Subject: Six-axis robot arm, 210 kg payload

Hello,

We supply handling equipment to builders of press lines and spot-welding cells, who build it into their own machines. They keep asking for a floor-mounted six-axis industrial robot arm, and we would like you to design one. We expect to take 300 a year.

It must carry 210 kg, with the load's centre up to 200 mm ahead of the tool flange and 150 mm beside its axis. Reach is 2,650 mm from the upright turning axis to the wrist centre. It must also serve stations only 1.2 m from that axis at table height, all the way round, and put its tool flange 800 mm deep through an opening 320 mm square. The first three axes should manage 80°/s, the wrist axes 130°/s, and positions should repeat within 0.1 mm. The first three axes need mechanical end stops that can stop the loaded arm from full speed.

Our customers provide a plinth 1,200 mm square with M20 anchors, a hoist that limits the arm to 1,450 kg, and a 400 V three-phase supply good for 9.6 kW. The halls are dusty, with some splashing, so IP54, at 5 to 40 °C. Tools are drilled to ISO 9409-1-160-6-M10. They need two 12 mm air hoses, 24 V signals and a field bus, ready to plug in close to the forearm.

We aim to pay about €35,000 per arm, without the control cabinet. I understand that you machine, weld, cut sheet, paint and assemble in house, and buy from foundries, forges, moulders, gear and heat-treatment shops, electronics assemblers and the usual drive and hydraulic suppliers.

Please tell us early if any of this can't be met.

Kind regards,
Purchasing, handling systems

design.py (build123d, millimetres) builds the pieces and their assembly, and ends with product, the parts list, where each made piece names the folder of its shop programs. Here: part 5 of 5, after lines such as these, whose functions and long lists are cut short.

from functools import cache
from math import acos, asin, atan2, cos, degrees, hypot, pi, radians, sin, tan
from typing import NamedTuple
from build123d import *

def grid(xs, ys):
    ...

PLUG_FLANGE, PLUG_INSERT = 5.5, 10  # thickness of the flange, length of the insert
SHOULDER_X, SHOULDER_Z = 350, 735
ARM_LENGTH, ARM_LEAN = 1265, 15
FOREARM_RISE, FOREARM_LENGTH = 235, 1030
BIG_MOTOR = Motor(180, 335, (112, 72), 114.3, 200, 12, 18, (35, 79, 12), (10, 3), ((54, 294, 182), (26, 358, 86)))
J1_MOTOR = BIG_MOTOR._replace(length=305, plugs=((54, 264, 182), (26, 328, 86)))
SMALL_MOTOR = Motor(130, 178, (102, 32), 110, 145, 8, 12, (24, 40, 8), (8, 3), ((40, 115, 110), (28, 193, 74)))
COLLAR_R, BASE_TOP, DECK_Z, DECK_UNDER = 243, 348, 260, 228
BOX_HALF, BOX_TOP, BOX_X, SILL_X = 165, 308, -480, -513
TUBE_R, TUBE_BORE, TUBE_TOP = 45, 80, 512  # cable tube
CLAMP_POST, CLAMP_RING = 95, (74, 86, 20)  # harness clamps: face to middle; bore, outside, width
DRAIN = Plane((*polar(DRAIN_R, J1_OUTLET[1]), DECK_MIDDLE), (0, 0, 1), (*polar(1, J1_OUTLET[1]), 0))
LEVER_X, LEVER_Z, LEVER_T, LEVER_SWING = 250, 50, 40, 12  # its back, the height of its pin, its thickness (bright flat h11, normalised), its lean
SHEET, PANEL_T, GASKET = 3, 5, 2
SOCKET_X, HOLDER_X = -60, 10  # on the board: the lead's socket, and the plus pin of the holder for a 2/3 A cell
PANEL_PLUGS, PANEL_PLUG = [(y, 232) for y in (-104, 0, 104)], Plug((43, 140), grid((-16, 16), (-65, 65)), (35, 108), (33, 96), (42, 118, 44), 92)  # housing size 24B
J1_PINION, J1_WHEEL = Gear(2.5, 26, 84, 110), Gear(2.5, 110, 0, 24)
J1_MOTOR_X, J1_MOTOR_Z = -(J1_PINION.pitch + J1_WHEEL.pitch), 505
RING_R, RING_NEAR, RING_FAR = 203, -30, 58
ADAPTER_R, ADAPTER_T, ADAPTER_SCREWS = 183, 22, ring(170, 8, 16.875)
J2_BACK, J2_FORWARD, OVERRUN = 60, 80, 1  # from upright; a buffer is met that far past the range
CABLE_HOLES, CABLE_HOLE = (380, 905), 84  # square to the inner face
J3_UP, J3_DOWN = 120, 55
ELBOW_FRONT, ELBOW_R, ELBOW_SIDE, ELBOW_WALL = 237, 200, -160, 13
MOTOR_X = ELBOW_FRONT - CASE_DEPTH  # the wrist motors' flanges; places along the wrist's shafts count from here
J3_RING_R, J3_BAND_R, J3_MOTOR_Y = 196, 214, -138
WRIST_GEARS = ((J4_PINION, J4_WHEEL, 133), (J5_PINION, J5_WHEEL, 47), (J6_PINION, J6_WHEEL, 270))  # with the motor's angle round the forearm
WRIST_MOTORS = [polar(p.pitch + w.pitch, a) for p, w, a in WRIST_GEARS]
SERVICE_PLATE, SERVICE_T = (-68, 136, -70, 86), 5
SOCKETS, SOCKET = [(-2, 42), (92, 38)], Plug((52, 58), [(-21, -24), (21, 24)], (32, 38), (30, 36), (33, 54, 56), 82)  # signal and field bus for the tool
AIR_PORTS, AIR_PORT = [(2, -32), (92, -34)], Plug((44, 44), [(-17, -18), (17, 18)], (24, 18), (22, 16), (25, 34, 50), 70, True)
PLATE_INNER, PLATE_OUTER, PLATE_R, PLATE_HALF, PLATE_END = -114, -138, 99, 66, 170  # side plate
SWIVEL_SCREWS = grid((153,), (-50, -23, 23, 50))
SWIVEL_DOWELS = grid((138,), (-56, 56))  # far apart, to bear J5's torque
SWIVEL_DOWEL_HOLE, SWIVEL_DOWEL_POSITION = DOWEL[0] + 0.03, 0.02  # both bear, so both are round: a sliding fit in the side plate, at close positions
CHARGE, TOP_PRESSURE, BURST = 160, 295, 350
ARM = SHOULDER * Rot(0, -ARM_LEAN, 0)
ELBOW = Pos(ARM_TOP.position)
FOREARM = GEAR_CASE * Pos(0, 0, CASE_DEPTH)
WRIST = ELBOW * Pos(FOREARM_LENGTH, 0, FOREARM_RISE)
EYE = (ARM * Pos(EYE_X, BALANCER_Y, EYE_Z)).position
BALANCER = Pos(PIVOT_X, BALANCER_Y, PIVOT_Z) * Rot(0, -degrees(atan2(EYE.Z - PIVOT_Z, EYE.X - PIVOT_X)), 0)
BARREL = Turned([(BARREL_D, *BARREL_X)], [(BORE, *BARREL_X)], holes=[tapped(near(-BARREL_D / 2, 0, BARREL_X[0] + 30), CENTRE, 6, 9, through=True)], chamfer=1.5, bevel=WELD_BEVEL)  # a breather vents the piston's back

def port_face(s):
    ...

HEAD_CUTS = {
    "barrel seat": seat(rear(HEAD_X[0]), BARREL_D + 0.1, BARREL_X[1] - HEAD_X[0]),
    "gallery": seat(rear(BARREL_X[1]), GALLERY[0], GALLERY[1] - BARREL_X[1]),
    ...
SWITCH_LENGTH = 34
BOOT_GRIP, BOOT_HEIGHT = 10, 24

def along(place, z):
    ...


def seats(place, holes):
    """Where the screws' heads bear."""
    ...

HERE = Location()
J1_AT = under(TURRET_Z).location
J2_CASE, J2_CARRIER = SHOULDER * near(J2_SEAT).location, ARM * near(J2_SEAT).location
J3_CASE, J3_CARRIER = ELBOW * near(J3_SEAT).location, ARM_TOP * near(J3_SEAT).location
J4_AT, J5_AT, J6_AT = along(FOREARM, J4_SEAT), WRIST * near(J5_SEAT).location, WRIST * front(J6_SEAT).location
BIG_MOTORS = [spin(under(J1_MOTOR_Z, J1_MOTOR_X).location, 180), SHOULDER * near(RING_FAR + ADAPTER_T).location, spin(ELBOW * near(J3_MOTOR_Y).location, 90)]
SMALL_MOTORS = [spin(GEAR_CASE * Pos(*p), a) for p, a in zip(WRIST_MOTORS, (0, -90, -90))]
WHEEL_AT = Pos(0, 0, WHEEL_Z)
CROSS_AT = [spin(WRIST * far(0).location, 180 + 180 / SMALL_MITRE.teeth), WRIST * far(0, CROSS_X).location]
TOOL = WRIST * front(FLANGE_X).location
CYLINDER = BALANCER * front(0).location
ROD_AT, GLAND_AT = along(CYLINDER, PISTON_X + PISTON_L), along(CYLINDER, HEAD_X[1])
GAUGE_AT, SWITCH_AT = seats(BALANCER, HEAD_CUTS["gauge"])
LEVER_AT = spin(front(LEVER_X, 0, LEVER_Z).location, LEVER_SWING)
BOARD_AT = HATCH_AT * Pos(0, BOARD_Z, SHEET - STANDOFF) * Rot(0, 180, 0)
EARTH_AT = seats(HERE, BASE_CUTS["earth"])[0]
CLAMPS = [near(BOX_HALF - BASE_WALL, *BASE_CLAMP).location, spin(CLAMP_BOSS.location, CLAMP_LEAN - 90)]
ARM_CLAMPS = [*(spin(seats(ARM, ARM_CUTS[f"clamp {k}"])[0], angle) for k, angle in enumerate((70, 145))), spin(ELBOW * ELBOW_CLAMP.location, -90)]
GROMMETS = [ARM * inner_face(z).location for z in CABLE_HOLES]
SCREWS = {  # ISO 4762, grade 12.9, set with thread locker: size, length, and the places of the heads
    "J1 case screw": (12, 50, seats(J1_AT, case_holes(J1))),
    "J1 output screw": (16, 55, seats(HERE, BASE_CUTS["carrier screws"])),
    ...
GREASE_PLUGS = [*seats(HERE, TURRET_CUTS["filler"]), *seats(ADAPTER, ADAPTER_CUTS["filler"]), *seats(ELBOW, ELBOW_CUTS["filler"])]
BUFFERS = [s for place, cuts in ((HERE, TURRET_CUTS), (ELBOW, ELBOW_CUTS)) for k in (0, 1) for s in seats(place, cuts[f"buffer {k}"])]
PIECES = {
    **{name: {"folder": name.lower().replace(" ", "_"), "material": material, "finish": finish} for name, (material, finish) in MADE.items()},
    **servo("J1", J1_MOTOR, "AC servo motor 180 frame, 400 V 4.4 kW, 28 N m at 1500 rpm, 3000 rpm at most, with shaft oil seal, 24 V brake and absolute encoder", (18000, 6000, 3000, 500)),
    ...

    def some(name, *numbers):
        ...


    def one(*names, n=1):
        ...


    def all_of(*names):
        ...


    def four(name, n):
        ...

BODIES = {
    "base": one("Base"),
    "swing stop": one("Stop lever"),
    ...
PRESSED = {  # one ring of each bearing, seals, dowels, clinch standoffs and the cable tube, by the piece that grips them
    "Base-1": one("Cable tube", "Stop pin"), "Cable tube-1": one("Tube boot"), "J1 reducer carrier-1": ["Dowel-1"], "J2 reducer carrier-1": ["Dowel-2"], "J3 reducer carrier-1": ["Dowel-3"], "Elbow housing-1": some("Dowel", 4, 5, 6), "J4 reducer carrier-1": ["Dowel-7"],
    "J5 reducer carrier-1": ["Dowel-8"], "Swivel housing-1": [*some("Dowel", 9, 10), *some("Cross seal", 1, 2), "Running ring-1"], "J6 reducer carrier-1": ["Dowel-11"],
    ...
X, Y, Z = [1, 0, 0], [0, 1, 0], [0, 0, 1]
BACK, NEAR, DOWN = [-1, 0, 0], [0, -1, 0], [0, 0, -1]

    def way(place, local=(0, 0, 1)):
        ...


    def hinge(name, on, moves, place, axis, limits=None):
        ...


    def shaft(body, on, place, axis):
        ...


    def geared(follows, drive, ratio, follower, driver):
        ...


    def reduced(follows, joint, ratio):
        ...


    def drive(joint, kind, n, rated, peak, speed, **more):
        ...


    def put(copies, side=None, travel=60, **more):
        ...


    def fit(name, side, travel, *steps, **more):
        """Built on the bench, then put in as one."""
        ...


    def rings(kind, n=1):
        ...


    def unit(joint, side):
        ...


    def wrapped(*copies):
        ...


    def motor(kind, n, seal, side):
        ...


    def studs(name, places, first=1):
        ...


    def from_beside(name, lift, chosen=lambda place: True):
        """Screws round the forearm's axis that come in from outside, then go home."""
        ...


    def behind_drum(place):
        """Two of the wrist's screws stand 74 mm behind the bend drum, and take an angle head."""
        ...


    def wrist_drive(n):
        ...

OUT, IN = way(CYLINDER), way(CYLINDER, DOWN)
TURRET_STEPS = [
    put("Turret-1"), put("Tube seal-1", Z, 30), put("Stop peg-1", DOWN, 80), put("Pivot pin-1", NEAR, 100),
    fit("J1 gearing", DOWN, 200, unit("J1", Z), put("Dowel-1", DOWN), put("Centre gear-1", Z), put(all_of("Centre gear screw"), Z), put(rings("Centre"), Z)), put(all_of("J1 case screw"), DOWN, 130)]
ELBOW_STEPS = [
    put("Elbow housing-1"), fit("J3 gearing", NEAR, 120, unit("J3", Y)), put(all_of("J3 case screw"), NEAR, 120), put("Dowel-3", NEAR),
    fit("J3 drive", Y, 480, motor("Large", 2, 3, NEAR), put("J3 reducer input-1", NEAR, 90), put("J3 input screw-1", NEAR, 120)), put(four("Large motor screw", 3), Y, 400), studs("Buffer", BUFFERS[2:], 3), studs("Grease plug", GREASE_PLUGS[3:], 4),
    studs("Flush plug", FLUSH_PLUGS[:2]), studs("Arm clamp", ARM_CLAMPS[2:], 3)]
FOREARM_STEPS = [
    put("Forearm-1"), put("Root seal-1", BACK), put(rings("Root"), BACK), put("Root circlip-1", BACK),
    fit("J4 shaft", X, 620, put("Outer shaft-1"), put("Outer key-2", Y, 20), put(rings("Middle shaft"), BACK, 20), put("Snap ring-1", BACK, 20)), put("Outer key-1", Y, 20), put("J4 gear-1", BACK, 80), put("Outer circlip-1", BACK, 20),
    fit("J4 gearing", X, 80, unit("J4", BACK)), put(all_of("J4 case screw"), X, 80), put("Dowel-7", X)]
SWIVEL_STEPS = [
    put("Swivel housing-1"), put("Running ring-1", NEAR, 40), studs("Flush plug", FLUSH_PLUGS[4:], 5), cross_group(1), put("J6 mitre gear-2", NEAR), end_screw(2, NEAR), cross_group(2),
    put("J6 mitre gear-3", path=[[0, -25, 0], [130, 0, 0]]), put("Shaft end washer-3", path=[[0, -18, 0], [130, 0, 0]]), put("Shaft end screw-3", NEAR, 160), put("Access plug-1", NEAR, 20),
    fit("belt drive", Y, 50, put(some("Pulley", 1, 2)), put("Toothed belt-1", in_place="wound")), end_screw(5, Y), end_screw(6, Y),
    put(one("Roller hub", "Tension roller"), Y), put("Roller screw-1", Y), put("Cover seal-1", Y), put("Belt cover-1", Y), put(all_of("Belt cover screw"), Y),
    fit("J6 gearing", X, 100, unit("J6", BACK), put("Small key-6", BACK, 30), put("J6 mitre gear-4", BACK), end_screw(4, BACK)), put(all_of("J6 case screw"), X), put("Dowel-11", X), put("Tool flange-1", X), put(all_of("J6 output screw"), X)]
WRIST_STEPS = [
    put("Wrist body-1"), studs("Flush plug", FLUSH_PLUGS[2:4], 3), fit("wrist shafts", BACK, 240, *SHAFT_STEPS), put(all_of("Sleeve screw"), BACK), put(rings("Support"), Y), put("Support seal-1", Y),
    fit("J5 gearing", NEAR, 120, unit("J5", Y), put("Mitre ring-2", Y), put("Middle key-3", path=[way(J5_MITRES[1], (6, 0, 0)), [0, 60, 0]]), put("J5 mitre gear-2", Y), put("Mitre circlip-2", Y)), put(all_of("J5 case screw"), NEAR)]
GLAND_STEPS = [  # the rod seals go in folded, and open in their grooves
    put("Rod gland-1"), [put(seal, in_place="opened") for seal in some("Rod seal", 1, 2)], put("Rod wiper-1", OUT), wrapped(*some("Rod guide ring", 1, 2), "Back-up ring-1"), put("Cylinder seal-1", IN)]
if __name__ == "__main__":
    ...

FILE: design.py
    BALANCER_STEPS = [
        put("Barrel-1"), put("Rear eye-1", IN), put("Cylinder head-1", OUT), put(rings("Eye", 1), NEAR, 80), put("Eye circlip-1", NEAR),
        fit("piston", OUT, 340, put("Piston rod-1"), fit("gland", OUT, 220, *GLAND_STEPS), put("Piston-1", IN), put("Piston seal-1", IN), wrapped(*some("Piston guide ring", 1, 2))),
        put(all_of("Gland screw"), OUT), put("Rod eye-1", OUT), put("Rod lock screw-1", Y, 20), put(rings("Eye", 2), NEAR), put("Eye circlip-2", NEAR), put("Eye spacer ring-1", NEAR), put("Eye spacer ring-2", Y),
        studs("Accumulator", [BALANCER * port_face(s).location for s in (1, -1)]), studs("Oil plug", seats(BALANCER, HEAD_CUTS["plug 1"])), studs("Burst plug", seats(BALANCER, HEAD_CUTS["plug -1"])),
        put(one("Pressure gauge", "Pressure switch"), Y, 20), studs("Breather", seats(CYLINDER, BARREL.holes[0]))]
    ORDER = [  # the base is bolted to an open assembly stand, and all that goes in from below does so before the arm is built
        put("Base-1"), put("Harness clamp-1", path=[[0, -50, 0], [260, 0, 0], [0, 0, -260]]), put("Earth lug-1", DOWN, 30), put("Earth screw-1", DOWN, 30), *studs("Drain plug", [DRAIN.location]),
        put("Stop lever-1", Z, 120), put("Stop pin-1", X, 180), put("Stop lock screw-1", Z, 50),
        put("Cable tube-1", DOWN, 530), put("Deck O-ring-1", Z, 280), *fit("turret", Z, 280, *TURRET_STEPS), put(all_of("J1 output screw"), DOWN, 300),
        put("Tube boot-1", Z), *studs("Harness clamp", CLAMPS[1:], 2),
        *fit("J1 drive", Z, 140, motor("J1", 1, 1, DOWN), put("J1 pinion-1", DOWN, 90), put("Pinion plug-1", DOWN), put("J1 pinion screw-1", DOWN, 80)), put(four("Large motor screw", 1), Z, 360),
        *fit("J2 gearing", NEAR, 120, unit("J2", Y)), put(all_of("J2 case screw"), NEAR, 120), *studs("Buffer", BUFFERS[:2]), put("Dowel-2", NEAR),
        *fit("lower arm", NEAR, 100, put("Lower arm-1"), [put(f"Grommet-{k}", way(place), 40) for k, place in enumerate(GROMMETS, 1)], studs("Arm clamp", ARM_CLAMPS[:2])), put(all_of("J2 output screw"), Y, 180),
        *fit("adapter", Y, 60, put("Motor adapter-1"), put("J2 O-ring-2", NEAR)), put(all_of("Adapter screw"), Y),
        *fit("J2 drive", Y, 140, motor("Large", 1, 2, NEAR), put("J2 reducer input-1", NEAR, 90), put("J2 input screw-1", NEAR, 80)), put(four("Large motor screw", 2), Y, 400), *studs("Grease plug", GREASE_PLUGS[:3]),
        *fit("elbow", Y, 100, *ELBOW_STEPS), put(all_of("J3 output screw"), NEAR, 160), put("Dowel-4", X), *fit("forearm", X, 100, *FOREARM_STEPS), *from_beside("Forearm screw", 50),
        put("Middle shaft-1", X, 700), put("Middle key-1", path=[[0, -10, 0], [-90, 0, 0]]), put("J5 gear-1", BACK, 80), put("Middle circlip-1", BACK),
        *fit("J6 shaft", BACK, 740, put("Inner shaft-1"), put("Inner key-1", Y, 20), put("J6 gear-1", BACK), put("Inner circlip-1", BACK), put(rings("Inner shaft"), BACK)),
        put(some("Dowel", 5, 6), BACK), put("Motor plate-1", BACK), put(all_of("Motor plate screw"), BACK), *wrist_drive(1), *wrist_drive(2), *wrist_drive(3),
        *fit("wrist", X, 60, *WRIST_STEPS), *from_beside("J4 output screw", 38, behind_drum),
        put([copy for copy, place in zip(all_of("J4 output screw"), SCREWS["J4 output screw"][2]) if not behind_drum(place)], X, 360),
        *fit("swivel", Y, 260, *SWIVEL_STEPS), put(some("Dowel", 8, 9, 10), NEAR), put("Side plate-1", NEAR), put(all_of("J5 output screw", "Swivel screw"), NEAR),
        *fit("balancer", NEAR, 250, *BALANCER_STEPS, turn={"at": list(BALANCER.position), "axis": Y, "angle": 10}),  # slid onto its pivot with the rod eye low, then swung up into the fork
        put("Balancer pin-1", NEAR, 160), put("Pin screw-1", NEAR, 180), put("Pivot washer-1", NEAR), put("Pivot screw-1", NEAR),
        *fit("service plate", X, 30, put("Service plate-1"), put([*some("Service socket", 1, 2), *some("Air coupling", 1, 2)], X), put(all_of("Socket screw"), X, 90)), put(all_of("Service plate screw"), X),
        put(one("Panel gasket", "Hatch gasket"), BACK, 20), *fit("battery", BACK, 40, put("Battery hatch-1"), put(four("Standoff", 1), BACK), put("Battery board-1", X), put(all_of("Board screw"), X)),
        *fit("connectors", BACK, 30, put("Connector panel-1"), put(some("Base connector", 1, 2, 3), BACK), put(all_of("Connector screw"), BACK, 100)), put(all_of("Panel screw"), BACK),
    ]

    # ------------------------------------------------------------ harness: each strand keeps its place in the bundle
    def spot(body, place, point, heading):
        return [body, list((place * Pos(*point)).position), way(place, heading)]

    def bundle(*stations):
        """A frame at each station, carried along from the first without twist."""
        frames, across, before = [], Vector(0, 0, -1), Vector(stations[0][2]).normalized()
        for body, point, heading in stations:
            ahead = Vector(heading).normalized()
            across, before = across - (before + ahead) * (across.dot(ahead) / (1 + before.dot(ahead))), ahead
            frames.append((body, Plane(point, across, ahead).location))
        return frames

    def run(frames, strand):
        return [spot(body, place, (*strand, 0), Z) for body, place in frames]

    INSERT_X = BOX_X - GASKET - PANEL_T + PLUG_INSERT
    LOW, HIGH = CABLE_HOLES

    BASE_WAY = [  # 1.1 m from clamp to clamp, with a slack bow in the base, take J1's twist; the bundle's sleeve is not drawn
        spot("base", CLAMPS[0], (0, 0, CLAMP_POST), X), spot("base", HERE, (-165, 115, 105), (1, 0.4, -0.6)), spot("base", HERE, (-25, 85, 75), (0.6, -1, 0.2)),
        spot("base", HERE, (0, 0, DECK_UNDER - 30), Z), spot("base", HERE, (0, 0, TUBE_TOP + BOOT_HEIGHT + 10), Z), spot("turret", CLAMPS[1], (0, 0, CLAMP_POST), X)]
    ARM_WAY = [  # across J2 a loop of 1.2 m rises from the clamp on the shoulder's ring, outside and above the J1 motor, and comes down to the arm's lower clamp; one of 0.8 m crosses J3
        spot("turret", HERE, (-170, 170, 1170), (-0.25, -0.15, 1)), spot("lower arm", ARM_CLAMPS[0], (0, 0, CLAMP_POST), X), spot("lower arm", GROMMETS[0], (0, 0, -6), DOWN),
        spot("lower arm", ARM, (0, -320, LOW + 110), (0, -0.3, 1)), spot("lower arm", ARM, (0, -370, HIGH - 140), Z), spot("lower arm", GROMMETS[1], (0, 0, -6), Z),
        spot("lower arm", ARM_CLAMPS[1], (0, 0, CLAMP_POST), X), spot("lower arm", ARM, (-310, -90, 795), (-0.5, 0.3, 1)), spot("upper arm", ARM_CLAMPS[2], (0, 0, CLAMP_POST), X)]
    WAY = bundle(*BASE_WAY, *ARM_WAY)

    def lead(d, connector, pin, end, strand):
        y, z = PANEL_PLUGS[connector]
        return {"d": d, "finish": "black rubber", "through": [spot("base", HERE, (INSERT_X, y, z + 40 - 16 * pin), X), *run(WAY if strand in STRANDS else WAY[:len(BASE_WAY)], strand), *end]}

    def plug(body, place, size, k, heading=NEAR):
        """The last point: into the plug's end, or into its side."""
        d, z, reach = size.plugs[k]
        return spot(body, place, (0, reach, -z) if heading == NEAR else (-heading[0] * d / 2, reach - 16, -z - heading[2] * d / 2), heading)

    def to_j1(k):
        z = J1_MOTOR_Z + J1_MOTOR.plugs[k][1]
        return [spot("turret", HERE, (0, 150, 820 + 25 * k), (-0.5, 1, 0.1)), spot("turret", HERE, (-110, 255, z + 10), BACK), plug("turret", BIG_MOTORS[0], J1_MOTOR, k)]

    def to_j2(k):
        y, z = RING_FAR + ADAPTER_T + BIG_MOTOR.plugs[k][1], SHOULDER_Z + BIG_MOTOR.plugs[k][2]
        return [spot("turret", HERE, (105, 170, 745 + 25 * k), (0.5, 1, -0.4)), spot("turret", HERE, (205, y - 40, 690 + 25 * k), (0.1, 1, 0.1)), spot("turret", HERE, (225, y + 90, z - 95), (0.3, 0.2, 1)),
                plug("turret", BIG_MOTORS[1], BIG_MOTOR, k, (0.707, 0, 0.707))]

    def to_j3(k):
        y = J3_MOTOR_Y + BIG_MOTOR.plugs[k][1]
        return [spot("upper arm", ELBOW, (-255, y - 55, -15), (-0.4, 1, 0.4)), plug("upper arm", BIG_MOTORS[2], BIG_MOTOR, k)]

    def to_wrist(n, k):
        (y, z), x = WRIST_MOTORS[n], MOTOR_X - SMALL_MOTOR.plugs[k][1]
        rise = spot("upper arm", ELBOW, (-150 - 16 * k, 110 + 16 * n, 110), (0, 0.2, 1))
        if n == 0:
            return [rise, spot("upper arm", ELBOW, (x - 110 + 30 * k, y + 110, FOREARM_RISE + z + 85 - 20 * k), (0.7, -0.7, 0.4)), plug("upper arm", SMALL_MOTORS[0], SMALL_MOTOR, k, (-0.707, 0, 0.707))]
        return [rise, spot("upper arm", ELBOW, (x - 50, y + 165, FOREARM_RISE + z - 10), (1, 0, 0.2)), plug("upper arm", SMALL_MOTORS[n], SMALL_MOTOR, k)]

    def to_service(y, z):
        return [spot("upper arm", ELBOW, (-20, y, -125 + z / 4), (1, 0, -0.1)), spot("upper arm", ELBOW, (145, y, z / 2 - 45), (0.5, 0, 1)), spot("upper arm", ELBOW, (ELBOW_FRONT + SERVICE_T - PLUG_INSERT, y, z), X)]

    def to_switch():
        """Round the J1 motor, over the bracket to the cylinder's pivot, and along the barrel."""
        return [spot("turret", HERE, (0, 150, 760), (-0.7, 0.7, -0.5)), spot("turret", HERE, (-200, 170, 680), BACK), spot("turret", HERE, (-440, 60, 735), (-0.7, -0.7, 0.1)), spot("turret", HERE, (-500, -130, 735), (0.2, -1, 0)),
                spot("cylinder", BALANCER, (95, 35, 55), (1, 0, -0.5)), spot("cylinder", BALANCER, (200, 50, 10), (1, 0, -0.3)), spot("cylinder", SWITCH_AT, (-10, 0, SWITCH_LENGTH - 8), X)]

    CORNERS, STRANDS = grid((-21, 21), (-21, 21)), grid((-7.5, 7.5), (-7.5, 7.5)) + grid((-22.5, 22.5), (-7.5, 7.5)) + grid((-7.5, 7.5), (-22.5, 22.5))
    LEADS = [  # diameter, base connector, pin row, end
        *((14 if k == 0 else 7, k, n, end(k)) for n, end in enumerate((to_j1, to_j2, to_j3)) for k in (0, 1)),
        *((11 if k == 0 else 7, k, n + 3, to_wrist(n, k)) for n in range(3) for k in (0, 1)),
        *((d, 2, n + 1, to_service(*p)) for n, (d, p) in enumerate(zip((9, 9, 12, 12), SOCKETS + AIR_PORTS)))]
    CABLES = [*(lead(*sizes, strand) for sizes, strand in zip(LEADS, CORNERS + STRANDS)), lead(5, 2, 0, to_switch(), (0, 0))]
    CABLES.append({"d": 5, "finish": "black rubber", "through": [spot("base", BOARD_AT, (SOCKET_X, 0, 1.6), Z), spot("base", HERE, (-425, 0, 130), Z), spot("base", HERE, (INSERT_X, 0, 190), (-1, 0, 0.3))]})
    CABLES.append({"d": 5, "finish": "#9acd32 plastic", "through": [spot("base", HERE, (INSERT_X, PANEL_PLUGS[0][0] - 11, 200), X), spot("base", HERE, (-170, -120, 185), (1, 0, 0.2)), spot("base", EARTH_AT, (0, 22, 3.5), NEAR)]})

    product = {
        "name": "Six-axis industrial robot arm, 210 kg",
        "yearly": 300,
        "pieces": PIECES,
        "bodies": BODIES,
        "joins": [["Rear eye-1", "Barrel-1", "weld"], ["Cylinder head-1", "Barrel-1", "weld"],  # MAG all round: a single-bevel butt weld at the eye, an oil-tight fillet at the head
                  *([copy, "Lower arm-1", "snap"] for copy in some("Grommet", 1, 2)), *([copy, holder, "press"] for holder, copies in PRESSED.items() for copy in copies)],
        # The gear case's plate and the forearm's root are bedded in liquid gasket, and the piston is set on its rod with thread locker; neither film is drawn
        "joints": [
            hinge("J1", "base", "turret", J1_AT, Z, [-180, 180]),
            hinge("J2", "turret", "lower arm", J2_CASE, Y, [ARM_LEAN - J2_BACK, ARM_LEAN + J2_FORWARD]),
            hinge("J3", "lower arm", "upper arm", J3_CASE, Y, [-J3_UP, J3_DOWN]),
            hinge("J4", "upper arm", "wrist", J4_AT, X, [-200, 200]),
            hinge("J5", "wrist", "swivel", J5_AT, Y, [-125, 125]),
            hinge("J6", "swivel", "flange", J6_AT, X, [-360, 360]),
            shaft("J1 wheel", "turret", WHEEL_AT, Z), shaft("J1 rotor", "turret", BIG_MOTORS[0], Z), shaft("J2 rotor", "turret", BIG_MOTORS[1], Y), shaft("J3 rotor", "upper arm", BIG_MOTORS[2], Y),
            *(shaft(f"J{n} rotor", "upper arm", place, X) for n, place in enumerate(SMALL_MOTORS, 4)),
            shaft("J4 shaft", "upper arm", FOREARM, X), shaft("J5 shaft", "wrist", WRIST, X), shaft("J5 input", "wrist", J5_AT, Y), shaft("J6 shaft", "wrist", WRIST, X),
            shaft("first cross shaft", "wrist", CROSS_AT[0], Y),  # runs on the J5 axis, in bearings that sit in the swivel
            shaft("second cross shaft", "swivel", CROSS_AT[1], Y), shaft("J6 input", "swivel", J6_AT, X),
            {**hinge("swing stop", "base", "swing stop", LEVER_AT, X, [-2 * LEVER_SWING, 0]), "holds_by": "load"},  # lies on either stop until the peg tips it over
            hinge("pivot", "turret", "cylinder", BALANCER, Y, [-18.5, 8.7]),
            {"name": "stroke", "type": "slide", "on": "cylinder", "moves": "rod", "at": list(GLAND_AT.position), "axis": OUT, "range": [-10, 194]},
        ],
        "followers": [{"joint": "swing stop", "between": ["Stop lever-1", "Stop peg-1"], "pushed": True}],
        "stops": [{"joint": "swing stop", "at": end, "between": ["Stop lever-1", "Base-1"]} for end in (-2 * LEVER_SWING, 0)],
        "loops": [{"between": ["rod", "lower arm"], "at": list(EYE), "axis": Y}],
        "couples": [
            reduced("J1 wheel", "J1", 35.6), geared("J1 rotor", "J1 wheel", -J1_WHEEL.teeth / J1_PINION.teeth, "J1 pinion-1", "Centre gear-1"),
            reduced("J2 rotor", "J2", 201), reduced("J3 rotor", "J3", -185), reduced("J4 shaft", "J4", -55), reduced("J5 input", "J5", 81), reduced("J6 input", "J6", 81),
            geared("J5 shaft", "J5 input", -1, *some("J5 mitre gear", 1, 2)),
            geared("second cross shaft", "J6 input", -1, *some("J6 mitre gear", 3, 4)),
            {"follows": "first cross shaft", "drive": "second cross shaft", "between": some("Pulley", 1, 2), "belt": "Toothed belt-1"},
            geared("J6 shaft", "first cross shaft", 1, *some("J6 mitre gear", 1, 2)),
            *(geared(f"J{n} rotor", f"J{n} shaft", -w.teeth / p.teeth, *one(f"J{n} pinion", f"J{n} gear")) for n, (p, w, _) in enumerate(WRIST_GEARS, 4)),
        ],
        "drives": [  # the lesser of the reducer's rating and what motor and gearing give at 80 %; the drives' current limits set the peaks
            # Weight and payload ask up to 12,200 N m of J2. The counterbalance takes up to 7,900 of it at 20 C, and leaves the drive 4,500 at most; 5,100 with the load 300 mm off the flange.
            drive("J1", "J1", 1, 3100, 7800, 110), drive("J2", "Large", 1, 5600, 15000, 95), drive("J3", "Large", 2, 4900, 11000, 100),
            drive("J4", "Wrist", 1, 1250, 2690, 165), drive("J5", "Wrist", 2, 1250, 2690, 150, **{"with": "J4"}),
            drive("J6", "Wrist", 3, 640, 1700, 220, **{"with": "J5"}),
        ],
        "tools": [{"on": "Tool flange-1", "at": list(TOOL.position), "payload_kg": 210}],
        # Rails, all from the cabinet through the three base connectors:
        #   motor power: six servo drives, 3 x 400 V; J1 to J3 14 A rated, 40 A peak on 4 x 4 mm2; J4 to J6 6 A rated, 18 A peak on 4 x 1.5 mm2 (connector 1)
        #   brakes: 24 V, 1.2 A each, from each drive's brake output, on a pair in the motor's power cable (connector 1)
        #   encoders and winding thermistors: 5 V, 0.15 A each, one shielded cable from each motor to its drive (connector 2)
        #   encoder memory: 3.35 V, 0.3 mA, from the battery board, which joins the 5 V rail and a 3.6 V cell by diodes; the encoders warn at 3.1 V (connector 2)
        #   tool services: 24 V 4 A signals, field bus, two air lines at 6 bar (connector 3)
        #   counterbalance: 24 V, 10 mA through its pressure switch to an input of the stop circuit, on a two-core cable (connector 3)
        #   earth: 6 mm2 from connector 1 to its own screw in the base; the fourth core of each power cable earths that motor and the link that carries it
        # The cabinet fuses every rail. On the board, 100 ohms limit the cell's current, and a diode keeps it from being charged.
        # The cabinet's two-channel stop circuit cuts the drives and the 24 V, so that all six brakes close.
        "cables": CABLES,
        "tolerances": {name: {"datums": [[SWIVEL_SCREWS[0][0], PLATE_INNER, 0], [SWIVEL_DOWELS[0][0], PLATE_INNER + inward, SWIVEL_DOWELS[0][1]]],
                              "features": [{"at": [x, PLATE_INNER + inward, z], "size": "H7", "position": SWIVEL_DOWEL_POSITION} for x, z in SWIVEL_DOWELS]}
                       for name, inward in (("Side plate", -6), ("Swivel housing", 6))},
        "order": ORDER,
        "show": [
            {"move": {"J1": -55, "J2": 55, "J3": -15, "J5": 50}, "seconds": 1.3},
            {"move": {"J2": 68, "J3": -14, "J5": 36, "J6": 90}, "seconds": 0.6},
            {"move": {"J1": 0, "J2": 15, "J3": -30, "J4": 60, "J5": 70, "J6": 0}, "seconds": 1.2},
            {"move": {"J1": 50, "J2": 45, "J3": -45, "J4": 170, "J5": -65, "J6": -180}, "seconds": 1.5},
            {"move": {"J1": 0, "J2": 0, "J3": 0, "J4": 0, "J5": 0, "J6": 0}, "seconds": 1.6},
        ],
        "stands": False,
        "mounted": ["Base-1"],
        "spec": {
            "grams": 1270000,
            "volts": 400, "watts": 9600, "ip": 54,
            "mates": [["Tool flange-1", "PCD 160"]],
            "flows": [{"of": "oil", "bar": TOP_PRESSURE, **{end: list(along(BALANCER * port_face(s).location, -6).position) for end, s in (("in", 1), ("out", -1))}, "bore": 8}],
            "loads": [{"in": "Barrel-1", "bar": TOP_PRESSURE}, {"on": "Tool flange-1", "newtons": 2060, "way": DOWN}],
        },
    }
